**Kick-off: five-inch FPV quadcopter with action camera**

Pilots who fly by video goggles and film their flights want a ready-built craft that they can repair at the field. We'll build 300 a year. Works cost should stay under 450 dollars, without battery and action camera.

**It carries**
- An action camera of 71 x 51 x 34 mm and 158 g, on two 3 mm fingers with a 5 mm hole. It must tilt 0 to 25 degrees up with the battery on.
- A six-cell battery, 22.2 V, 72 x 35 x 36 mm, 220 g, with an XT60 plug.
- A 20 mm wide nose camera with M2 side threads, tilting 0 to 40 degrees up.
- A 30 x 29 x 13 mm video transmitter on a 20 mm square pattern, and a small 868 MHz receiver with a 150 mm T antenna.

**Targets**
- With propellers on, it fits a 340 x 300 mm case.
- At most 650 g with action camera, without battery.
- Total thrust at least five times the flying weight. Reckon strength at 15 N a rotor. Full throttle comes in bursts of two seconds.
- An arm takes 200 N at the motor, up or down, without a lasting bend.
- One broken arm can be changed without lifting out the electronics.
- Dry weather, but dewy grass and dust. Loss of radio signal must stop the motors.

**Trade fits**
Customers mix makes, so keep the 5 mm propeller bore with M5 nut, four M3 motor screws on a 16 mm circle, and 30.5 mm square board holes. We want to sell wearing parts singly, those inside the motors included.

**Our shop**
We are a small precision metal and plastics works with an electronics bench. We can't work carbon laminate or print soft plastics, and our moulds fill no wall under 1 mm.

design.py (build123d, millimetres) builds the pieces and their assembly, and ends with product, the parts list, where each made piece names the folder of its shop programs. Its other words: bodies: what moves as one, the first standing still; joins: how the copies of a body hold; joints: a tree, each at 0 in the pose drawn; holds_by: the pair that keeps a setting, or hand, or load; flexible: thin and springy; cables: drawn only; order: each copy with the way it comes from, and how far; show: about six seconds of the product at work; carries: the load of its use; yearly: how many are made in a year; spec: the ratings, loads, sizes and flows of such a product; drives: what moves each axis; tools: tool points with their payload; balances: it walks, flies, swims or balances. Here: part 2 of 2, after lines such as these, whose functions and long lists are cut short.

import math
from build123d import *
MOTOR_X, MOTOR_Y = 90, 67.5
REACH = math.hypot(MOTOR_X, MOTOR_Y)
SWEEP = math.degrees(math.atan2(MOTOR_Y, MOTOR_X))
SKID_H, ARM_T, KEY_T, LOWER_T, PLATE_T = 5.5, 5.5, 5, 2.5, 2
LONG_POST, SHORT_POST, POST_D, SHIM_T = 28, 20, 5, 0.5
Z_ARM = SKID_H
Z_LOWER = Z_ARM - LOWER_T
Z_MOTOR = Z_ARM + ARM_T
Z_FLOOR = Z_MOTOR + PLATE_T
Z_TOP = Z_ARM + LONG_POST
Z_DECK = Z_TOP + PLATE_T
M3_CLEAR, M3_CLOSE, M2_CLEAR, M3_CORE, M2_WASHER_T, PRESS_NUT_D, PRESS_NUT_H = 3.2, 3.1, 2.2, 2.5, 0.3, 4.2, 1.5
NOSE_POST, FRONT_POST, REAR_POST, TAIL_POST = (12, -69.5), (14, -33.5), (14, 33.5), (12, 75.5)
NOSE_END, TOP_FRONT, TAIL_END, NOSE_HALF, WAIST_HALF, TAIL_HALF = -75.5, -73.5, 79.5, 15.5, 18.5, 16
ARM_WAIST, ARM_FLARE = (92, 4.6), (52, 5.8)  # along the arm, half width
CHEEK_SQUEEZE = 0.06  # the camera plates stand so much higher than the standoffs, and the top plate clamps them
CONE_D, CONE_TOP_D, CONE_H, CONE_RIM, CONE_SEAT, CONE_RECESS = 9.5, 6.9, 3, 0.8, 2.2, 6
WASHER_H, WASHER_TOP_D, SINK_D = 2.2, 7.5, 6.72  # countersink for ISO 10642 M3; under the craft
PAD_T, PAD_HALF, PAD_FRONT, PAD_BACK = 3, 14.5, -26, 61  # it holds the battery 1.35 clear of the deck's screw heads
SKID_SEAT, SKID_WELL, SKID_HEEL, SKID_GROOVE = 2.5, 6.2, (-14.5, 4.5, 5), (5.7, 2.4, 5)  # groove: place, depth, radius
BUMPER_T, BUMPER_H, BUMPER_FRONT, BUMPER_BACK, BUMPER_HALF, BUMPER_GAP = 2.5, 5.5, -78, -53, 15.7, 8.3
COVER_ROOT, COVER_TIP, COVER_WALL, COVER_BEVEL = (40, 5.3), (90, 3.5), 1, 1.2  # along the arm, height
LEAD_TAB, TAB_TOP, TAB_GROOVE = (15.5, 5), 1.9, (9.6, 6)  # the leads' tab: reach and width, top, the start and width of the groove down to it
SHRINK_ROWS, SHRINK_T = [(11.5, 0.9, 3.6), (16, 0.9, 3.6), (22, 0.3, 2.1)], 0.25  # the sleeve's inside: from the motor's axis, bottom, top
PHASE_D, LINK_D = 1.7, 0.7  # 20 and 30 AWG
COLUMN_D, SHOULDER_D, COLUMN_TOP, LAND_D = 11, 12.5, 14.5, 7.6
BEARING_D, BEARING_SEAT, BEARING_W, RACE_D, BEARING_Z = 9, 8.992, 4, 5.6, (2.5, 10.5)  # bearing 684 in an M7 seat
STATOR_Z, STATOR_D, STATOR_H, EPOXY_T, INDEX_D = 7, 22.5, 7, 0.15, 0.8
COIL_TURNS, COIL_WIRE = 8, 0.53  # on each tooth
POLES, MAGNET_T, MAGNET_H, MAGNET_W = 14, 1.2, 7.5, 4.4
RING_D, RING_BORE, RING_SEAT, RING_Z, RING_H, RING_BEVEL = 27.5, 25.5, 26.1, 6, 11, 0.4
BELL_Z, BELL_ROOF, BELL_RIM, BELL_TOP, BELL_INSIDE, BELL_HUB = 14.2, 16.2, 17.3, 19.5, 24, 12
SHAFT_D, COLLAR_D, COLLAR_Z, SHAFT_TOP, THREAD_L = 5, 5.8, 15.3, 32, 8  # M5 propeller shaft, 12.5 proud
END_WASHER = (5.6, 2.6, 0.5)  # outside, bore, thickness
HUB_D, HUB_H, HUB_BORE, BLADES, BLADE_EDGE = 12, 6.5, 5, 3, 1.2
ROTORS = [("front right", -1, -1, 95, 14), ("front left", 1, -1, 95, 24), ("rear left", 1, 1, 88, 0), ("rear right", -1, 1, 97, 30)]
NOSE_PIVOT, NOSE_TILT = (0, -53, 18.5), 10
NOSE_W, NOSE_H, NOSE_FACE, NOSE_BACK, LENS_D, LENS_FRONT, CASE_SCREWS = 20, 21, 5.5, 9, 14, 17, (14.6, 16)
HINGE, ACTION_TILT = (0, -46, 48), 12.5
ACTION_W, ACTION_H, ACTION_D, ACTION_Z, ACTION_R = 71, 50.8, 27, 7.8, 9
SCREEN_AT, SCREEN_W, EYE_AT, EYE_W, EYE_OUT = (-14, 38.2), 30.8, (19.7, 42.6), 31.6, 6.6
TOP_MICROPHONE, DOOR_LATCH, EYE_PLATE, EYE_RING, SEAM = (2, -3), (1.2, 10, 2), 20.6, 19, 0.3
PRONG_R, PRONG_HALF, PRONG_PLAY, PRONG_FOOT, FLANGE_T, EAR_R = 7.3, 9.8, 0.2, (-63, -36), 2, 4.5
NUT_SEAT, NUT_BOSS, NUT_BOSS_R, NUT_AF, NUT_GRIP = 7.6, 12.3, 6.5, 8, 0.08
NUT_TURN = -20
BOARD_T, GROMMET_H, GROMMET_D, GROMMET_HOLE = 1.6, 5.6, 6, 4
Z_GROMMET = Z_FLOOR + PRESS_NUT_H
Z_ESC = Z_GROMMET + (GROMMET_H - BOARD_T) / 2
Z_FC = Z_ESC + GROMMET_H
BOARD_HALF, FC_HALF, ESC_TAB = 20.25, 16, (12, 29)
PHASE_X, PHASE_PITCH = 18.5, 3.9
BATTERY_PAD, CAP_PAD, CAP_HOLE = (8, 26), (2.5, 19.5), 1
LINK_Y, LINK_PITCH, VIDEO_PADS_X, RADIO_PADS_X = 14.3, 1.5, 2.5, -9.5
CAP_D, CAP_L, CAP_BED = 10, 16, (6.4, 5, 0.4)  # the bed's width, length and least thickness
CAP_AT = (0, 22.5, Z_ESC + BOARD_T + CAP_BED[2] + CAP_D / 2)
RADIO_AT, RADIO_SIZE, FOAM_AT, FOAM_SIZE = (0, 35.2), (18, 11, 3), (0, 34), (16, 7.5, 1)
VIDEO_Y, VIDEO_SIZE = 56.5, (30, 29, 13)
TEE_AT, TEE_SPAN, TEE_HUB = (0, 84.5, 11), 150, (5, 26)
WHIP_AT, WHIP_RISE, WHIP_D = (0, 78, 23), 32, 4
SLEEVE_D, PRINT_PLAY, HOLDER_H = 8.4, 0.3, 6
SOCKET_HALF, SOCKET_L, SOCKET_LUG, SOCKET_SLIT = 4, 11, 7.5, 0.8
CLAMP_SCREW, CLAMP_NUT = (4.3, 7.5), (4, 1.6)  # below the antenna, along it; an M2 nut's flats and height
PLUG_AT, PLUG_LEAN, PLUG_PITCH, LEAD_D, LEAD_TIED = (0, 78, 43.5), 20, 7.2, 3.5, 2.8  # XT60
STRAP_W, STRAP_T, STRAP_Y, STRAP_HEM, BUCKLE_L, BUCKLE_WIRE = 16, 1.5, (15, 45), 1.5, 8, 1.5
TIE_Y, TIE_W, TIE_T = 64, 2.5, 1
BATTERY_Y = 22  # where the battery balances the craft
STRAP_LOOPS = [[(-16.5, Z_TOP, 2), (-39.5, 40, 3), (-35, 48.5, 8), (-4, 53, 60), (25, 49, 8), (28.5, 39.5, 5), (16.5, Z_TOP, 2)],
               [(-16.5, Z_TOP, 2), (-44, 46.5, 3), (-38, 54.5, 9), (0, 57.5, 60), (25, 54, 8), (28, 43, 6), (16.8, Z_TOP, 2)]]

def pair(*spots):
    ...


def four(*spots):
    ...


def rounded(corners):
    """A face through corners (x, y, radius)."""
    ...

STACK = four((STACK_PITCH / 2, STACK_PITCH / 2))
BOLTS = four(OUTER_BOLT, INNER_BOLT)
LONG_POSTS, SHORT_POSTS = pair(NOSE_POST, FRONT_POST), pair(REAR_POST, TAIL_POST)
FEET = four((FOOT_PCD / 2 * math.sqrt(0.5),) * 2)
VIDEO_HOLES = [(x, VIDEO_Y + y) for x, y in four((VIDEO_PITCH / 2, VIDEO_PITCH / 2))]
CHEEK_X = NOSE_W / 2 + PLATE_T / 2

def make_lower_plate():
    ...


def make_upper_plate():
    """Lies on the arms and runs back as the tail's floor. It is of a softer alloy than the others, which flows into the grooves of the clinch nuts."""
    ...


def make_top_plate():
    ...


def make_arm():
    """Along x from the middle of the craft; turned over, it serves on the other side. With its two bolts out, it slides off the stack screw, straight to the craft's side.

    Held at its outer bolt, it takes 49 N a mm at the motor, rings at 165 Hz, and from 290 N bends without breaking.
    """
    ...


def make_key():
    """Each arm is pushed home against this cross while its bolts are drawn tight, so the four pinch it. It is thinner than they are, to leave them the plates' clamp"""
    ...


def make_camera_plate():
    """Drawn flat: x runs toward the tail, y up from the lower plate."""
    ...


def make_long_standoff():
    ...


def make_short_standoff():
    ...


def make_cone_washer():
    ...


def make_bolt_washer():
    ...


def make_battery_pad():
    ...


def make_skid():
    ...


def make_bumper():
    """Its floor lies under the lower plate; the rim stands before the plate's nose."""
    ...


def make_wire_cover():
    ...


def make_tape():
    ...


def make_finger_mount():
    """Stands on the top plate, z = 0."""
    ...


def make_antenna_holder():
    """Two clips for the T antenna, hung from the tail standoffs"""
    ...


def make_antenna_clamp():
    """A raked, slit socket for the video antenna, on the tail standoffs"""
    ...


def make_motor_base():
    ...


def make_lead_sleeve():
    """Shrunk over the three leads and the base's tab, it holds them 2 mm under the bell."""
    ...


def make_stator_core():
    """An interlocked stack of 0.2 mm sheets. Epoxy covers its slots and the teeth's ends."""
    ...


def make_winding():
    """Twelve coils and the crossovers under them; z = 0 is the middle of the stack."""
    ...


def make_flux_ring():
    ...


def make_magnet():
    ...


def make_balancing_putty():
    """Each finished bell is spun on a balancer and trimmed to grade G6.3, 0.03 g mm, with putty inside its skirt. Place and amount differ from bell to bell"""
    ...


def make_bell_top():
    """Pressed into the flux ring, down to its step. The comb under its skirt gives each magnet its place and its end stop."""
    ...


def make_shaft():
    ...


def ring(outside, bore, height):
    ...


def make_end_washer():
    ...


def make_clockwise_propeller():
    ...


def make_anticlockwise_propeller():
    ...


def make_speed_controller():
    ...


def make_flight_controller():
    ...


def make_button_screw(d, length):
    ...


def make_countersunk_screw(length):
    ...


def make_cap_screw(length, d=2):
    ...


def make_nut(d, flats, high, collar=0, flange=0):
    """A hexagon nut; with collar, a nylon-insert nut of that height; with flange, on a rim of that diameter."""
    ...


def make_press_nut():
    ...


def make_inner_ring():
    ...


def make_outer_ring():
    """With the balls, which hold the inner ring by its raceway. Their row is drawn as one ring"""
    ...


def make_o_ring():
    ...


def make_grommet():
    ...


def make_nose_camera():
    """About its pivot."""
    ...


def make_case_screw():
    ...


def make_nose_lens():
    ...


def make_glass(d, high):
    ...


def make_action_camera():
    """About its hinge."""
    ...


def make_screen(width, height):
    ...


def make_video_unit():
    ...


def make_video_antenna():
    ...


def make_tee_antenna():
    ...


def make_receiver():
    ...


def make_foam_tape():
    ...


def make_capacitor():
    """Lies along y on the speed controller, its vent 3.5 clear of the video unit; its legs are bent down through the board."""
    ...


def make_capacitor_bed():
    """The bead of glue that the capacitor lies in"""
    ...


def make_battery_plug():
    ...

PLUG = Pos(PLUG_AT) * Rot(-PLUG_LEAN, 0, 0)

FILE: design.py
def make_battery_lead(side):
    """From its pad, low over the video unit and clear of the rear strap, then through the cable tie under the top plate and up to the plug"""
    x, y = side * BATTERY_PAD[0], BATTERY_PAD[1]
    low, high = Z_ESC + BOARD_T + LEAD_D / 2, Z_FLOOR + VIDEO_SIZE[2] + LEAD_D / 2 + 0.4
    lift, crest = Vector(x, y + 1.5, low), Vector(x, VIDEO_Y - VIDEO_SIZE[1] / 2 + 2, high)
    under_strap, inward = (side * 5, STRAP_Y[1] + STRAP_W / 2, high + 0.2), (-0.4 * side, 1, 0.15)
    tie_in, tie_out = ((side * LEAD_TIED, TIE_Y + end * TIE_W, Z_TOP - LEAD_D / 2) for end in (-0.6, 0.6))
    pin, rise = (PLUG * Pos(0, side * PLUG_PITCH / 2)).position, Vector(0, 0, 1).rotate(Axis.X, -PLUG_LEAN)
    with BuildPart() as lead:
        with BuildLine() as path:
            Line((x, y - 2, low), lift)
            TangentArc(lift, (lift + crest) / 2, tangent=(0, 1, 0))
            TangentArc(crest, (lift + crest) / 2, tangent=(0, -1, 0))
            Spline(crest, under_strap, tangents=[(0, 1, 0), inward])
            Spline(under_strap, tie_in, tangents=[inward, (0, 1, 0)])
            Line(tie_in, tie_out)
            Spline(tie_out, pin, tangents=[(0, 1, 0), rise])
        with BuildSketch(Plane(origin=(x, y - 2, low), z_dir=(0, 1, 0))):
            Circle(LEAD_D / 2)
        sweep(path=path.wire())
    return lead.part


def make_cable_tie():
    """Draws both battery leads up against the top plate"""
    with BuildSketch(mode=Mode.PRIVATE) as inside:
        with BuildLine():
            Polyline((-TAIL_HALF, Z_TOP), (-TAIL_HALF, Z_DECK), (TAIL_HALF, Z_DECK), (TAIL_HALF, Z_TOP))
            for side in (-1, 1):
                CenterArc((side * LEAD_TIED, Z_TOP - LEAD_D / 2), LEAD_D / 2, 0, 360)
        make_hull()
    with BuildPart() as tie:
        with BuildSketch(Plane.XZ):
            offset(inside.sketch, TIE_T)
            add(inside.sketch, mode=Mode.SUBTRACT)
        extrude(amount=TIE_W / 2, both=True)
    return tie.part


def make_strap(loop):
    inside = rounded(loop)
    with BuildPart() as strap:
        with BuildSketch(Plane.XZ):
            offset(inside, STRAP_T)
            add(inside, mode=Mode.SUBTRACT)
        extrude(amount=STRAP_W / 2, both=True)
        with BuildSketch(*[Plane.XZ.offset(side * (STRAP_W / 2 - STRAP_HEM)) for side in (-1, 1)]):  # the stitched hems
            offset(inside, STRAP_T + SEAM)
            offset(inside, STRAP_T - SEAM, mode=Mode.SUBTRACT)
        extrude(amount=SEAM, both=True, mode=Mode.SUBTRACT)
    return strap.part


def make_buckle():
    with BuildPart() as buckle:
        with BuildSketch(mode=Mode.PRIVATE) as eye:
            RectangleRounded(BUCKLE_L, STRAP_W + BUCKLE_WIRE + 0.6, 1.2)
        with BuildSketch(Plane.XZ), Locations((BUCKLE_L / 2, 0)):
            Circle(BUCKLE_WIRE / 2)
        sweep(path=eye.sketch.wire())
    return buckle.part


# ---------------------------------------------------------------- places

def heading(sx, sy):
    return math.degrees(math.atan2(sy * MOTOR_Y, sx * MOTOR_X))


def buckle_place(loop, y):
    """On the strap's lower run, which passes through it."""
    (x0, z0, _), (x1, z1, _) = loop[:2]
    slope = math.degrees(math.atan2(z1 - z0, x0 - x1))
    return Pos((x0 + 3 * x1) / 4, y, (z0 + 3 * z1) / 4) * Rot(0, slope, 0) * Pos(0, 0, -STRAP_T / 2) * Rot(0, 35, 0)


OVER = Rot(180, 0, 0)
ARMS = [Rot(0, 0, heading(sx, sy)) for _, sx, sy, _, _ in ROTORS]
MOTORS = [arm * Pos(REACH, 0, Z_MOTOR) for arm in ARMS]
AXES = [Pos(sx * MOTOR_X, sy * MOTOR_Y, Z_MOTOR) for _, sx, sy, _, _ in ROTORS]
BELLS = [axis * Rot(0, 0, rotor[4]) for axis, rotor in zip(AXES, ROTORS)]
PROPS = [axis * Pos(0, 0, BELL_TOP) * Rot(0, 0, rotor[3]) for axis, rotor in zip(AXES, ROTORS)]
NOSE = Pos(NOSE_PIVOT) * Rot(-NOSE_TILT, 0, 0)
ACTION = Pos(HINGE) * Rot(-ACTION_TILT, 0, 0)
FORWARD = Rot(90, 0, 0)
WHIP = Pos(WHIP_AT) * Rot(WHIP_RISE - 90, 0, 0)

if __name__ == "__main__":
    arm, skid, cover, tape, camera_plate = make_arm(), make_skid(), make_wire_cover(), make_tape(), make_camera_plate()
    long_post, short_post, cone, bolt_washer, shim = make_long_standoff(), make_short_standoff(), make_cone_washer(), make_bolt_washer(), ring(7, M3_CLEAR, SHIM_T)
    base, core, winding, flux_ring, magnet = make_motor_base(), make_stator_core(), make_winding(), make_flux_ring(), make_magnet()
    lead_sleeve, putty = make_lead_sleeve(), make_balancing_putty()
    bell, shaft, end_washer, o_ring = make_bell_top(), make_shaft(), make_end_washer(), make_o_ring()
    inner_ring, outer_ring = make_inner_ring(), make_outer_ring()
    clockwise, anticlockwise = make_clockwise_propeller(), make_anticlockwise_propeller()
    m3x8, m3x12, m3x28, m25x4 = make_button_screw(3, 8), make_button_screw(3, 12), make_button_screw(3, 28), make_button_screw(2.5, 4)
    arm_bolt, bumper_screw, m2x5, case_screw = make_countersunk_screw(14), make_countersunk_screw(10), make_cap_screw(5), make_case_screw()
    prop_nut, lock_nut = make_nut(5, 8, 4.4, 5.5, 10.6), make_nut(3, 5.5, 2.4, 4)
    press_nut, grommet, buckle, m2_washer = make_press_nut(), make_grommet(), make_buckle(), ring(5, M2_CLEAR, M2_WASHER_T)

    assembly = Compound(children=[
        Pos(0, 0, Z_LOWER) * make_lower_plate(),  # Lower plate-1
        Pos(0, 0, Z_MOTOR) * make_upper_plate(),  # Upper plate-1
        Pos(0, 0, Z_TOP) * make_top_plate(),  # Top plate-1
        Pos(0, 0, Z_ARM) * make_key(),  # Key-1
        *[place * Pos(0, 0, Z_ARM + ARM_T / 2) * Rot(180 * (r[1] != r[2]), 0, 0) * arm for place, r in zip(ARMS, ROTORS)],  # Arm
        *[Pos(x, y, Z_FLOOR) * press_nut for x, y in BOLTS + STACK],  # Press nut
        *[Pos(x, y, Z_LOWER) * OVER * bolt_washer for x, y in BOLTS],  # Bolt washer
        *[Pos(x, y, Z_LOWER - WASHER_H) * OVER * arm_bolt for x, y in BOLTS],  # Arm bolt
        *[Pos(x, y, Z_ARM) * long_post for x, y in LONG_POSTS],  # Long standoff
        *[Pos(x, y, Z_FLOOR) * shim for x, y in SHORT_POSTS],  # Shim
        *[Pos(x, y, Z_FLOOR + SHIM_T) * short_post for x, y in SHORT_POSTS],  # Short standoff
        *[Pos(x, y, Z_MOTOR) * OVER * m3x8 for x, y in SHORT_POSTS],  # Plate screw
        *[Pos(x, y, Z_LOWER) * OVER * m3x8 for x, y in pair(FRONT_POST)],  # Plate screw
        *[Pos(x, y, Z_DECK) * m3x8 for x, y in SHORT_POSTS],  # Plate screw
        Pos(0, 0, Z_LOWER - BUMPER_T) * make_bumper(),  # Bumper-1
        *[Pos(x, y, Z_LOWER - BUMPER_T) * OVER * bumper_screw for x, y in pair(NOSE_POST)],  # Bumper screw
        *[Plane.YZ.offset(side * CHEEK_X - PLATE_T / 2) * Pos(0, Z_ARM - CHEEK_SQUEEZE / 2) * camera_plate for side in (-1, 1)],  # Camera plate
        *[place * Pos(REACH, 0, 0) * skid for place in ARMS],  # Skid
        *[place * Pos(REACH + x, y, SKID_SEAT) * OVER * m3x12 for place in ARMS for x, y in FEET],  # Motor screw
        *[place * Pos(0, 0, Z_MOTOR) * cover for place in ARMS],  # Wire cover
        *[place * Pos(0, 0, Z_MOTOR) * tape for place in ARMS],  # Tape

        *[place * base for place in MOTORS],  # Motor base
        *[place * Pos(0, 0, STATOR_Z + STATOR_H / 2) * core for place in MOTORS],  # Stator core
        *[place * Pos(0, 0, STATOR_Z + STATOR_H / 2) * winding for place in MOTORS],  # Winding
        *[place * lead_sleeve for place in MOTORS],  # Lead sleeve
        *[place * Pos(0, 0, z) * outer_ring for place in AXES for z in BEARING_Z],  # Bearing outer ring
        *[place * Pos(0, 0, z) * inner_ring for place in AXES for z in BEARING_Z],  # Bearing inner ring
        *[place * Pos(0, 0, RING_Z) * flux_ring for place in BELLS],  # Flux ring
        *[place * Pos(0, 0, BELL_Z - MAGNET_H) * Rot(0, 0, k * 360 / POLES) * magnet for place in BELLS for k in range(POLES)],  # Magnet
        *[place * bell for place in BELLS],  # Bell top
        *[place * putty for place in BELLS],  # Balancing putty
        *[place * shaft for place in AXES],  # Shaft
        *[place * Pos(0, 0, (COLUMN_TOP + COLLAR_Z) / 2) * o_ring for place in AXES],  # O-ring
        *[place * Pos(0, 0, BEARING_Z[0]) * OVER * end_washer for place in AXES],  # End washer
        *[place * Pos(0, 0, BEARING_Z[0] - END_WASHER[2]) * OVER * m25x4 for place in AXES],  # Shaft screw
        *[place * clockwise for place in PROPS[0::2]],  # Clockwise propeller
        *[place * anticlockwise for place in PROPS[1::2]],  # Anticlockwise propeller
        *[place * Pos(0, 0, HUB_H) * Rot(0, 0, NUT_TURN) * prop_nut for place in PROPS],  # Propeller nut

        *[Pos(x, y, Z_LOWER) * OVER * m3x28 for x, y in STACK],  # Stack screw
        *[Pos(x, y, z + BOARD_T / 2) * grommet for z in (Z_ESC, Z_FC) for x, y in STACK],  # Grommet
        *[Pos(x, y, Z_GROMMET + 2 * GROMMET_H) * lock_nut for x, y in STACK],  # Lock nut
        Pos(0, 0, Z_ESC) * make_speed_controller(),  # Speed controller-1
        Pos(0, 0, Z_FC) * make_flight_controller(),  # Flight controller-1
        Pos(CAP_AT) * make_capacitor(),  # Capacitor-1
        Pos(0, BATTERY_PAD[1], Z_ESC + BOARD_T) * make_capacitor_bed(),  # Capacitor bed-1
        Pos(0, 0, 0) * make_battery_lead(-1),  # Plus lead-1
        Pos(0, 0, 0) * make_battery_lead(1),  # Minus lead-1
        PLUG * make_battery_plug(),  # Battery plug-1
        Pos(*FOAM_AT, Z_FLOOR) * make_foam_tape(),  # Foam tape-1
        Pos(*RADIO_AT, Z_FLOOR + FOAM_SIZE[2]) * make_receiver(),  # Receiver-1
        Pos(0, VIDEO_Y, Z_FLOOR) * make_video_unit(),  # Video unit-1
        *[Pos(x, y, Z_MOTOR) * OVER * m2x5 for x, y in VIDEO_HOLES],  # Video screw
        Pos(0, 0, Z_FLOOR + SHIM_T) * make_antenna_holder(),  # Antenna holder-1
        Pos(0, 0, Z_FLOOR + SHIM_T + HOLDER_H) * make_antenna_clamp(),  # Antenna clamp-1
        Pos(TEE_AT) * make_tee_antenna(),  # Tee antenna-1
        WHIP * make_video_antenna(),  # Video antenna-1
        WHIP * Pos(-SOCKET_HALF, *CLAMP_SCREW) * Rot(0, -90, 0) * make_cap_screw(8),  # Clamp screw-1
        WHIP * Pos(SOCKET_HALF - CLAMP_NUT[1], *CLAMP_SCREW) * Rot(0, 90, 0) * make_nut(2, *CLAMP_NUT),  # Clamp nut-1

        NOSE * make_nose_camera(),  # Nose camera-1
        NOSE * Pos(0, -NOSE_FACE, 0) * FORWARD * make_nose_lens(),  # Nose lens-1
        NOSE * Pos(0, 0.9 - LENS_FRONT, 0) * FORWARD * make_glass(7.2, 1.2),  # Nose glass-1
        *[NOSE * Pos(x, 1.4 - NOSE_FACE, z) * FORWARD * case_screw for x, z in four((CASE_SCREWS[0] / 2, CASE_SCREWS[1] / 2))],  # Case screw
        *[NOSE * Rot(0, side * 90, 0) * Pos(0, 0, NOSE_W / 2 + PLATE_T) * m2_washer for side in (-1, 1)],  # Pivot washer
        *[NOSE * Rot(0, side * 90, 0) * Pos(0, 0, NOSE_W / 2 + PLATE_T + M2_WASHER_T) * m2x5 for side in (-1, 1)],  # Pivot screw

        Pos(0, 0, Z_DECK) * make_battery_pad(),  # Battery pad-1
        Pos(0, TIE_Y, 0) * make_cable_tie(),  # Cable tie-1
        Pos(0, STRAP_Y[0], 0) * make_strap(STRAP_LOOPS[0]),  # Front strap-1
        Pos(0, STRAP_Y[1], 0) * make_strap(STRAP_LOOPS[1]),  # Rear strap-1
        *[buckle_place(loop, y) * buckle for loop, y in zip(STRAP_LOOPS, STRAP_Y)],  # Buckle
        Pos(0, 0, Z_DECK) * make_finger_mount(),  # Finger mount-1
        *[Pos(x, y, Z_DECK + FLANGE_T) * cone for x, y in LONG_POSTS],  # Cone washer
        *[Pos(x, y, Z_DECK + FLANGE_T + CONE_SEAT) * m3x12 for x, y in LONG_POSTS],  # Mount screw
        Pos(HINGE) * Rot(0, 90, 0) * Pos(0, 0, NUT_SEAT) * make_nut(5, NUT_AF, 4.7),  # Hinge nut-1
        Pos(HINGE) * Rot(0, -90, 0) * Pos(0, 0, PRONG_HALF) * make_cap_screw(25, 5),  # Hinge screw-1
        ACTION * make_action_camera(),  # Action camera-1
        ACTION * Pos(SCREEN_AT[0], 0.8 - ACTION_D / 2, SCREEN_AT[1]) * FORWARD * make_screen(SCREEN_W, SCREEN_W),  # Front screen-1
        ACTION * Pos(0, ACTION_D / 2, ACTION_Z + ACTION_H / 2) * FORWARD * make_screen(ACTION_W - 8, ACTION_H - 8),  # Rear screen-1
        ACTION * Pos(EYE_AT[0], 3.2 - EYE_OUT - ACTION_D / 2, EYE_AT[1]) * FORWARD * make_glass(11.4, 2),  # Action lens-1
    ])


# ---------------------------------------------------------------- product

def copies(name, count, first=1):
    return [f"{name}-{k}" for k in range(first, first + count)]


def of_motor(name, each, m):
    """The copies of a piece that belong to motor m (from 0)."""
    return copies(name, each, each * m + 1)


def made(folder, material, finish):
    return {"folder": folder, "material": material, "finish": finish}


def bought(name, finish, grams, material=None, **more):
    return {"bought": name, "finish": finish, "grams": grams, **({"material": material} if material else {}), **more}


def thread(male, d, pitch, start, end):
    return {"male": male, "d": d, "pitch": pitch, "from": list(start), "to": list(end)}


def put(names, way=None, travel=40, **more):
    return {"put": [names] if isinstance(names, str) else names, **({"from": list(way), "travel": travel} if way else {}), **more}


def propeller_of(m):
    return f"{'Anticlockwise' if m % 2 else 'Clockwise'} propeller-{m // 2 + 1}"


def rotor_copies(m):
    singles = [f"{name}-{m + 1}" for name in ("Shaft", "Bell top", "Flux ring", "Balancing putty", "O-ring", "End washer", "Shaft screw", "Propeller nut")]
    return singles + of_motor("Magnet", POLES, m) + of_motor("Bearing inner ring", 2, m) + [propeller_of(m)]


def motor_joins(m):
    n = m + 1
    return [[f"Stator core-{n}", f"Motor base-{n}", "glue"], [f"Lead sleeve-{n}", f"Motor base-{n}", "glue"],
            [f"Winding-{n}", f"Stator core-{n}", "tie"],  # wound round every tooth, over the core's epoxy, and varnished
            *[[outer, f"Motor base-{n}", "press"] for outer in of_motor("Bearing outer ring", 2, m)],
            *[[one, f"Flux ring-{n}", "glue"] for one in of_motor("Magnet", POLES, m)],
            [f"Bell top-{n}", f"Flux ring-{n}", "press"], [f"Shaft-{n}", f"Bell top-{n}", "press"], [f"Balancing putty-{n}", f"Bell top-{n}", "glue"]]


def locked_threads():
    """Each screw that runs in metal, with what it runs in."""
    long_posts, short_posts = copies("Long standoff", 4), copies("Short standoff", 4)
    return [*zip(copies("Shaft screw", 4), copies("Shaft", 4)),
            *[(screw, f"Motor base-{m + 1}") for m in range(4) for screw in of_motor("Motor screw", 4, m)],
            *zip(copies("Arm bolt", 8) + copies("Stack screw", 4), copies("Press nut", 12)),
            *zip(copies("Plate screw", 10), short_posts + long_posts[2:] + short_posts),
            *zip(copies("Bumper screw", 2), long_posts), *zip(copies("Mount screw", 4), long_posts),
            *[(screw, "Video unit-1") for screw in copies("Video screw", 4)],
            *[(screw, "Nose camera-1") for screw in copies("Pivot screw", 2)], ("Clamp screw-1", "Clamp nut-1")]


def motor_steps(m):
    n = m + 1
    outer, inner = of_motor("Bearing outer ring", 2, m), of_motor("Bearing inner ring", 2, m)
    inward = (-ROTORS[m][1] * MOTOR_X / REACH, -ROTORS[m][2] * MOTOR_Y / REACH, 0)
    return [{"group": f"bell {n}", "steps": [put(f"Flux ring-{n}"), put(f"Bell top-{n}", ABOVE, 10), put(of_motor("Magnet", POLES, m), BELOW, 12),
                                             put(f"Shaft-{n}", BELOW, 30), put(f"Balancing putty-{n}", in_place="poured"), put(f"O-ring-{n}", BELOW, 16)]},
            {"group": f"stator {n}", "steps": [put(f"Stator core-{n}"), put(f"Winding-{n}", in_place="wound")]},
            {"group": f"motor {n}", "steps": [put(f"Motor base-{n}"), put([outer[0], inner[0]], BELOW, 10), put([outer[1], inner[1]], ABOVE, 10),
                                              put(f"@stator {n}", ABOVE, 12), put(f"Lead sleeve-{n}", inward, 8),
                                              put(f"@bell {n}", ABOVE, 20), put(f"End washer-{n}", BELOW, 6), put(f"Shaft screw-{n}", BELOW, 10)]}]


def wire(d, colour, *stops):
    """stops: point and direction, on the frame unless a body is named first."""
    return {"d": d, "finish": f"{colour} rubber", "through": [[s[0] if len(s) > 2 else "frame", [round(v, 2) for v in s[-2]], [round(v, 3) for v in Vector(s[-1]).normalized()]] for s in stops]}


def phase_wire(sx, sy, k):
    """One of a motor's three leads: from its coils down onto the base's tab, through the sleeve, under the cover, up to its pad."""
    v, top = (1 - k) * (PHASE_D + 0.05), Z_ESC + BOARD_T + PHASE_D / 2
    on_arm = lambda u, across, z: Vector(u, across, z).rotate(Axis.Z, SWEEP)
    inward, pad = on_arm(-1, 0, 0), Vector(PHASE_X, (2.5 - k) * PHASE_PITCH, top)
    run = Vector(-0.65, -0.76, 0)
    on_tab = Z_MOTOR + TAB_TOP + PHASE_D / 2
    stops = [(on_arm(REACH - 7.4, v, Z_MOTOR + 4.8), inward + Vector(0, 0, -1.2)), (on_arm(REACH - SHRINK_ROWS[0][0], v, on_tab), inward),
             (on_arm(REACH - LEAD_TAB[0], v, on_tab), inward + Vector(0, 0, -0.05)), (on_arm(REACH - SHRINK_ROWS[-1][0], v, Z_MOTOR + 1.2), inward + Vector(0, 0, -0.15)),
             (on_arm(ARM_WAIST[0] - 12, v, Z_MOTOR + 1), inward), (on_arm(ARM_FLARE[0] + 10, v, Z_MOTOR + 1.2), inward),
             (on_arm(COVER_ROOT[0], v, Z_MOTOR + 3.1), inward + Vector(0, 0, 0.22)), (pad - run * 3.5, run), (pad, run)]
    flip = lambda p: (sx * p.X, sy * p.Y, p.Z)
    return wire(PHASE_D, "black", *[(flip(p), flip(way)) for p, way in stops])


def harness_wire(k, colour):
    """Socket to socket, round the front of the stack."""
    x, low, high = k - 3.5, Z_ESC + BOARD_T + 1.5, Z_FC + BOARD_T + 1.5
    return wire(LINK_D, colour, ((x, 0.6 - BOARD_HALF, low), NOSEWARD), ((x, -BOARD_HALF - 1, low), NOSEWARD), ((x, -BOARD_HALF - 1 - GROMMET_H / 2, (low + high) / 2), ABOVE),
                ((x, -BOARD_HALF - 1, high), TAILWARD), ((x, 0.6 - FC_HALF, high), TAILWARD))


def video_wire(k, colour):
    """From the flight controller's pads, over the capacitor, to the top of the video unit."""
    x, top = 1.6 + k * 0.8, Z_FLOOR + VIDEO_SIZE[2] + LINK_D / 2
    return wire(LINK_D, colour, ((VIDEO_PADS_X + k * LINK_PITCH, LINK_Y, Z_FC + BOARD_T + LINK_D / 2), (0, 1, 0.15)), ((x, CAP_AT[1] + 1, 29.2), TAILWARD),
                ((x, VIDEO_Y - 18, 29.2), TAILWARD), ((x, VIDEO_Y - 11, top), TAILWARD))

def radio_wire(k, colour):
    """From the flight controller's pads, round the edge of the speed controller and under it to the receiver."""
    return wire(LINK_D, colour, ((RADIO_PADS_X + k * LINK_PITCH, LINK_Y, Z_FC + BOARD_T + LINK_D / 2), (-0.1, 1, 0.1)), ((-12 + 0.6 * k, 21.5 + 0.5 * k, 23), (-0.6, 0.7, -0.6)),
                ((-14, 24.6 + 0.75 * k, 17.3), (0, 0.25, -1)), ((-10.5, 25.6 + 0.75 * k, 14.6), (1, 0.25, 0)), ((-4 - k, RADIO_AT[1] - RADIO_SIZE[1] / 2, 15.3), (0.4, 1, 0.1)))


ABOVE, BELOW, TAILWARD, NOSEWARD = (0, 0, 1), (0, 0, -1), (0, 1, 0), (0, -1, 0)
LINK_COLOURS = ("red", "black", "white", "yellow")
CARBON, NYLON, BLACK_ALLOY, ORANGE_ALLOY, SCREW = "#1c1c1e plastic", "#171717 plastic", "black anodised", "#e8700a anodised", "blackened steel"
NOSE_UNIT, ACTION_UNIT, PIGTAIL = "digital FPV camera 20 mm, M2 side threads", "action camera 71 x 51 x 34 with folding fingers and its own battery", "XT60 plug 60 A with 12 AWG leads"
STRAP = "hook-and-loop battery strap 16 x 250 with buckle"
WHIP_WAY = tuple(Vector(0, 1, 0).rotate(Axis.X, WHIP_RISE))
NOSE_COPIES = ["Nose camera-1", "Nose lens-1", "Nose glass-1", *copies("Case screw", 4)]
ACTION_COPIES = ["Action camera-1", "Front screen-1", "Rear screen-1", "Action lens-1"]
SPIN = {rotor[0]: 1080 * (1 if m % 2 else -1) for m, rotor in enumerate(ROTORS)}

product = {
    "name": "Five-inch FPV quadcopter",
    "yearly": 300,
    "pieces": {
        **{name: made(name.lower().replace(" ", "_"), "aluminium 7075-T6", BLACK_ALLOY) for name in ("Lower plate", "Top plate", "Arm")},
        **{name: made(name.lower().replace(" ", "_"), "phenolic laminate", CARBON) for name in ("Key", "Camera plate")},
        **{name: made(name.lower().replace(" ", "_"), "aluminium 6061-T6", BLACK_ALLOY) for name in ("Upper plate", "Long standoff", "Short standoff", "Cone washer", "Bolt washer")},
        **{name: made(name.lower().replace(" ", "_"), "PA6", NYLON) for name in ("Skid", "Bumper", "Wire cover")},
        **{name: made(name.lower().replace(" ", "_"), "PETG", "#101010 plastic") for name in ("Finger mount", "Antenna holder", "Antenna clamp")},
        "Battery pad": made("battery_pad", "rubber", "black rubber"),
        "Motor base": made("motor_base", "aluminium 7075-T6", ORANGE_ALLOY),
        "Bell top": made("bell_top", "aluminium 7075-T6", ORANGE_ALLOY),
        "Flux ring": made("flux_ring", "free-cutting steel 11SMnPb30", "nickel"),
        "Shaft": made("shaft", "stainless steel 420", "stainless steel"),
        "End washer": made("end_washer", "brass C360", "brass"),
        "Clockwise propeller": made("clockwise_propeller", "PC", "#f7c24e plastic"),
        "Anticlockwise propeller": made("anticlockwise_propeller", "PC", "#c81d86 plastic"),
        "Speed controller": made("speed_controller", "FR4", "black plastic"),
        "Flight controller": made("flight_controller", "FR4", "black plastic"),
        "Stator core": bought("stator core 2207, twelve teeth, 35 interlocked sheets of 0.2 mm silicon steel, epoxy coated", "#3f6b4a paint", 9.5, "steel"),
        "Lead sleeve": bought("adhesive-lined heat-shrink sleeve 6 mm", "#161616 plastic", 0.05),
        "Balancing putty": bought("two-part epoxy resin balancing compound", "#2f62b5 plastic", 0.01),
        "Winding": bought(f"enamelled copper wire {COIL_WIRE}, twelve coils of {COIL_TURNS} turns in delta for a 1950 rpm/V motor, 25 V 40 A", "copper", 5, "copper"),
        "Magnet": bought("arc magnet N52SH 7.5 x 4.4 x 1.2", "nickel", 0.3),
        "Bearing outer ring": {"bought": "BEARING 684"},  # shielded, 4 x 9 x 4; cage and shields are left off
        "Bearing inner ring": {"bought": "BEARING 684"},
        "O-ring": {"bought": "ORING 4x1"},
        "Shaft screw": {"bought": "ISO7380 M2.5x4"},
        "Propeller nut": bought("low M5 flanged lock nut with nylon insert, 8 across flats", SCREW, 1.5, "steel", threads=[thread(False, 5, 0.8, (0, 0, 0), (0, 0, 5.5))]),
        "Press nut": {"bought": "CLINCH M3"},
        "Shim": {"bought": "ISO7089 M3", "finish": SCREW},
        "Arm bolt": {"bought": "ISO10642 M3x14"},
        "Bumper screw": {"bought": "ISO10642 M3x10", "finish": SCREW},
        "Plate screw": {"bought": "ISO7380 M3x8", "finish": SCREW},
        "Motor screw": {"bought": "ISO7380 M3x12", "finish": SCREW},
        "Mount screw": {"bought": "ISO7380 M3x12"},
        "Stack screw": {"bought": "ISO7380 M3x28", "finish": SCREW},  # a trade length between the standard's 25 and 30
        "Lock nut": {"bought": "ISO10511 M3"},
        "Video screw": {"bought": "ISO4762 M2x5", "finish": SCREW},
        "Pivot screw": {"bought": "ISO4762 M2x5", "finish": SCREW},
        "Pivot washer": {"bought": "ISO7089 M2", "finish": SCREW},
        "Clamp screw": {"bought": "ISO4762 M2x8", "finish": SCREW},
        "Clamp nut": {"bought": "ISO4032 M2"},
        "Hinge nut": {"bought": "ISO4032 M5"},
        "Hinge screw": {"bought": "ISO4762 M5x25", "finish": SCREW},
        "Grommet": bought("silicone board grommet M3 for a 4 mm hole", "#303030 rubber", 0.1, "silicone"),
        "Tape": bought("cloth tape 19 mm", "#222222 fabric", 0.2, "fabric"),
        "Foam tape": bought("double-sided foam tape 1 mm", "dark grey foam", 0.05, "foam"),
        "Cable tie": {**bought("nylon cable tie 2.5 x 100", NYLON, 0.2, "PA6"), "flexible": True},  # its head is left off
        "Front strap": bought(STRAP, "#1e1e1c fabric", 4, "fabric"),
        "Rear strap": bought(STRAP, "#1e1e1c fabric", 4, "fabric"),
        "Buckle": bought(STRAP, "chrome", 0.7, "steel"),
        "Capacitor": bought("low-ESR electrolytic capacitor 470 uF 35 V, 10 x 16", "black plastic", 2),
        "Capacitor bed": bought("flexible epoxy staking compound", "#202020 plastic", 0.03),
        "Battery plug": bought(PIGTAIL, "#2a2a2a plastic", 4),
        "Plus lead": bought(PIGTAIL, "red rubber", 3),
        "Minus lead": bought(PIGTAIL, "black rubber", 3),
        "Receiver": bought("868 MHz control receiver 18 x 11, sleeved, 5 V 0.5 W", "#202428 plastic", 0.8),
        "Tee antenna": bought("868 MHz T dipole antenna with U.FL lead", "black rubber", 3.4),
        "Video unit": bought("digital 5.8 GHz video transmitter 30 x 29 x 13, 7 to 26 V 6 W", "#55585c paint", 19, "aluminium",
                             threads=[thread(False, 2, 0.4, (x, y - VIDEO_Y, 0), (x, y - VIDEO_Y, 5)) for x, y in VIDEO_HOLES]),
        "Video antenna": bought("5.8 GHz stub antenna with U.FL lead", "#6d6b68 plastic", 2.5),
        "Nose camera": bought(NOSE_UNIT, "#77776f paint", 5.5, threads=[thread(False, 2, 0.4, (side * NOSE_W / 2, 0, 0), (side * (NOSE_W / 2 - 4), 0, 0)) for side in (-1, 1)]),
        "Nose lens": bought(NOSE_UNIT, "#151515 plastic", 2.4),
        "Nose glass": bought(NOSE_UNIT, "#0c120e plastic", 0.1, "glass"),
        "Case screw": bought(NOSE_UNIT, SCREW, 0.05),
        "Action camera": bought(ACTION_UNIT, "#262628 plastic", 150),
        "Front screen": bought(ACTION_UNIT, "#050706 plastic", 2, "glass"),
        "Rear screen": bought(ACTION_UNIT, "#050706 plastic", 5.5, "glass"),
        "Action lens": bought(ACTION_UNIT, "#060a08 plastic", 0.5, "glass"),
    },
    "bodies": {"frame": ["Lower plate-1"], **{rotor[0] + " rotor": rotor_copies(m) for m, rotor in enumerate(ROTORS)},
               "nose camera": NOSE_COPIES + copies("Pivot screw", 2) + copies("Pivot washer", 2), "action camera": ACTION_COPIES},
    "joins": [
        *[join for m in range(4) for join in motor_joins(m)],
        *[[nut, "Upper plate-1", "press"] for nut in copies("Press nut", 12)], ["Hinge nut-1", "Finger mount-1", "press"],
        *[[screw, tapped, "glue"] for screw, tapped in locked_threads()],  # a mild thread locker, which a key undoes
        *[[f"Tape-{n}", f"{other}-{n}", "glue"] for n in range(1, 5) for other in ("Arm", "Wire cover")],
        *[[name, "Speed controller-1", "solder"] for name in ("Capacitor-1", "Plus lead-1", "Minus lead-1")],
        *[["Capacitor bed-1", name, "glue"] for name in ("Capacitor-1", "Speed controller-1")],
        ["Foam tape-1", "Upper plate-1", "glue"], ["Receiver-1", "Foam tape-1", "glue"], ["Battery pad-1", "Top plate-1", "glue"],
        ["Tee antenna-1", "Antenna holder-1", "snap"], ["Video antenna-1", "Antenna clamp-1", "clamp"],
        *[[glass, ACTION_COPIES[0], "glue"] for glass in ACTION_COPIES[1:]],
        *[[strap, "Top plate-1", "tie"] for strap in ("Front strap-1", "Rear strap-1")],  # slack loops, shut by hook and loop, that are drawn tight round the battery
        *[["Cable tie-1", name, "tie"] for name in ("Top plate-1", "Plus lead-1", "Minus lead-1")],
    ],
    "joints": [
        *[{"name": name, "type": "hinge", "on": "frame", "moves": name + " rotor", "at": [sx * MOTOR_X, sy * MOTOR_Y, Z_MOTOR + COLUMN_TOP], "axis": [0, 0, 1]} for name, sx, sy, _, _ in ROTORS],
        {"name": "nose tilt", "type": "hinge", "on": "frame", "moves": "nose camera", "at": list(NOSE_PIVOT), "axis": [-1, 0, 0], "range": [-45, 35],
         "holds_by": ["Camera plate-1", "Nose camera-1"]},
        {"name": "action tilt", "type": "hinge", "on": "frame", "moves": "action camera", "at": list(HINGE), "axis": [-1, 0, 0], "range": [-68, 47],
         "holds_by": ["Finger mount-1", "Action camera-1"]},
    ],
    # 1950 rpm/V gives 4.9 mN m an ampere: 0.12 N m at 25 A, 0.19 at 40 A. At 30,000 rpm a propeller asks 0.155 N m and lifts about 1,400 g; at 12,000 the craft hovers, on 5 A a motor.
    # The flight controller caps each rotor at 30,000 rpm, by the speed that its bridge reports, and the four together at the rail's ratings, by the shunts.
    "drives": [{"joint": rotor[0], "by": [f"Winding-{m + 1}", of_motor("Magnet", POLES, m)[0]], "rated": 0.12, "peak": 0.19, "speed": 180000, "brake": False} for m, rotor in enumerate(ROTORS)],
    "tools": [{"on": "Battery pad-1", "at": [0, BATTERY_Y, Z_DECK + PAD_T], "payload_kg": 0.22}],
    "carries": [{"on": ["Battery pad-1"], "newtons": 17}],  # the battery at full thrust, 7.5 g
    "balances": True,
    # Battery rail: six lithium cells, sold separately, 22.2 V (25.2 full), 60 A lasting and 160 A for two seconds, by the XT60 plug and its leads to the speed controller.
    # There is no fuse, as on all such craft. Two shunts and an amplifier on the speed controller measure the current, and the flight controller the voltage:
    # it takes back throttle at these ratings, counts the charge and warns before the cells are flat.
    # Braking surges: the capacitor and a 27 V flat-clamp suppressor on each board keep the rail under 34 V; the converters bear 36 V, the bridges 40 V.
    # 10 V, 0.1 A and 3.3 V, 0.1 A: regulators on the speed controller, for its gate drivers and processors.
    # 10 V, 0.6 A, 5 V, 0.6 A and 3.3 V, 0.3 A: regulators on the flight controller, fed from the battery rail through the eight-wire harness.
    # USB, 5 V, for set-up: a TVS array at the flight controller's socket clamps both data lines and VBUS.
    # Each motor: one 45 A bridge of the speed controller, by three 20 AWG leads; back-EMF stands for an encoder, and braking is electric.
    # The harness ends in keyed JST SH plugs and the coaxial leads in U.FL plugs; only their wires are drawn
    # Video unit: the flight controller's 10 V and a serial port, by four wires; the nose camera hangs on it by a coaxial bundle, its antenna by a coaxial lead.
    # Receiver: 5 V and a serial port, by four wires; its antenna by a coaxial lead. The gyro is on the flight controller. The action camera has its own battery.
    # Stop: the radio's arming switch, or loss of signal, cuts all four bridges; pulling the plug isolates the craft.
    "cables": [
        *[phase_wire(sx, sy, k) for _, sx, sy, _, _ in ROTORS for k in range(3)],
        *[harness_wire(k, colour) for k, colour in enumerate(("red", "black") + ("white",) * 6)],
        *[video_wire(k, colour) for k, colour in enumerate(LINK_COLOURS)],
        *[radio_wire(k, colour) for k, colour in enumerate(LINK_COLOURS)],
        wire(1.8, "black", ("nose camera", (NOSE * Pos(0, NOSE_BACK, 0)).position, (0, 1, -0.18)), ((-3, -36.5, 15), (-0.5, 0.85, 0)), ((-7, -29.5, 22), (-0.05, 0.25, 1)),  # a loop for the tilt
             ((-4, -20, 29.6), (0.2, 1, 0)),
             ((-1, CAP_AT[1] + CAP_L - 1, 29.6), TAILWARD), ((-1, VIDEO_Y - 10, Z_FLOOR + VIDEO_SIZE[2] + 0.9), TAILWARD)),
        wire(1.1, "black", ((0, RADIO_AT[1] + 4, Z_FLOOR + FOAM_SIZE[2]), (0, 0.7, -0.7)), ((0, 42, 11.4), (0, 0.8, -0.6)), ((0, 48, 9.8), TAILWARD), ((0, 72, 9.8), TAILWARD), ((0, TEE_AT[1] - 4.5, TEE_AT[2]), TAILWARD)),
        wire(1.1, "black", ((-8, VIDEO_Y + 8, Z_FLOOR + VIDEO_SIZE[2] + 0.55), (0.4, 1, 0)), ((-5, VIDEO_Y + 14, Z_FLOOR + VIDEO_SIZE[2] + 0.7), (0.7, 1, -0.3)),
             ((-1.1, WHIP_AT[1] - 3.8, WHIP_AT[2] + 0.2), (0.6, 1, -0.75)), (WHIP_AT, (0, 1, 0.15))),
    ],
    "order": [
        *[step for m in range(4) for step in motor_steps(m)],
        {"group": "floor", "steps": [put("Upper plate-1"), put(copies("Press nut", 12), ABOVE, 6)]},
        {"group": "speed controller", "steps": [put("Speed controller-1"), put(copies("Grommet", 4), ABOVE, 8), put("Capacitor-1", ABOVE, 10), put("Capacitor bed-1", in_place="poured")]},
        {"group": "flight controller", "steps": [put("Flight controller-1"), put(copies("Grommet", 4, 5), ABOVE, 8)]},
        {"group": "nose", "steps": [put(NOSE_COPIES), put("Camera plate-1", (-1, 0, 0), 8), put("Camera plate-2", (1, 0, 0), 8),
                                    *[put(f"{name}-{n}", (side, 0, 0), 10) for name in ("Pivot washer", "Pivot screw") for n, side in ((1, -1), (2, 1))]]},
        put("Lower plate-1"), put("Key-1", ABOVE, 10), put(copies("Arm", 4), ABOVE, 10), put("@floor", ABOVE, 10),
        put(copies("Bolt washer", 8), BELOW, 6), put(copies("Arm bolt", 8), BELOW, 18),
        put(copies("Stack screw", 4), BELOW, 32),
        put(copies("Shim", 4), ABOVE, 6), put(copies("Short standoff", 4), ABOVE, 6), put(copies("Plate screw", 4), BELOW, 12),
        put("Bumper-1", BELOW, 8), put(copies("Long standoff", 4), ABOVE, 12), put(copies("Bumper screw", 2), BELOW, 14), put(copies("Plate screw", 2, 5), BELOW, 12),
        *[put(f"@motor {n}", ABOVE, 10) for n in range(1, 5)], put(copies("Skid", 4), BELOW, 8), put(copies("Motor screw", 16), BELOW, 16),
        put("Foam tape-1", ABOVE, 25), put("Receiver-1", ABOVE, 25), put("Video unit-1", ABOVE, 25), put(copies("Video screw", 4), BELOW, 14),
        put("Antenna holder-1", ABOVE, 30), put("Tee antenna-1", BELOW, 12), put("Antenna clamp-1", ABOVE, 20), put("Video antenna-1", WHIP_WAY, 16),
        put("Clamp nut-1", (1, 0, 0), 6), put("Clamp screw-1", (-1, 0, 0), 14),
        put("@speed controller", ABOVE, 25), put(["Battery plug-1", "Plus lead-1", "Minus lead-1"], ABOVE, 25),
        put(copies("Wire cover", 4), ABOVE, 10), put(copies("Tape", 4), in_place="wound"),
        put("@flight controller", ABOVE, 20), put(copies("Lock nut", 4), ABOVE, 10), put("@nose", ABOVE, 35),
        put("Top plate-1", ABOVE, 35), put(copies("Plate screw", 4, 7), ABOVE, 12), put("Battery pad-1", ABOVE, 10), put("Cable tie-1", in_place="tied"),
        put("Finger mount-1", ABOVE, 10), put(copies("Cone washer", 4), ABOVE, 25), put(copies("Mount screw", 4), ABOVE, 30), put("Hinge nut-1", (1, 0, 0), 10),
        put([propeller_of(m) for m in range(4)], ABOVE, 16), put(copies("Propeller nut", 4), ABOVE, 10),
        put(["Front strap-1", "Rear strap-1", *copies("Buckle", 2)], in_place="threaded"),
        put(ACTION_COPIES, ABOVE, 25), put("Hinge screw-1", (-1, 0, 0), 28),
    ],
    "show": [
        {"move": {"nose tilt": 20, "action tilt": 20}, "seconds": 1},
        {"move": SPIN, "seconds": 1.5},
        {"move": {name: 4 * turn for name, turn in SPIN.items()}, "seconds": 2.5, "steady": True},
        {"move": {"nose tilt": 0, "action tilt": 0}, "seconds": 1},
    ],
    "spec": {"grams": 548, "volts": 22.2, "loads": [{"on": shaft, "newtons": 15, "way": list(ABOVE)} for shaft in copies("Shaft", 4)]},  # full thrust
}
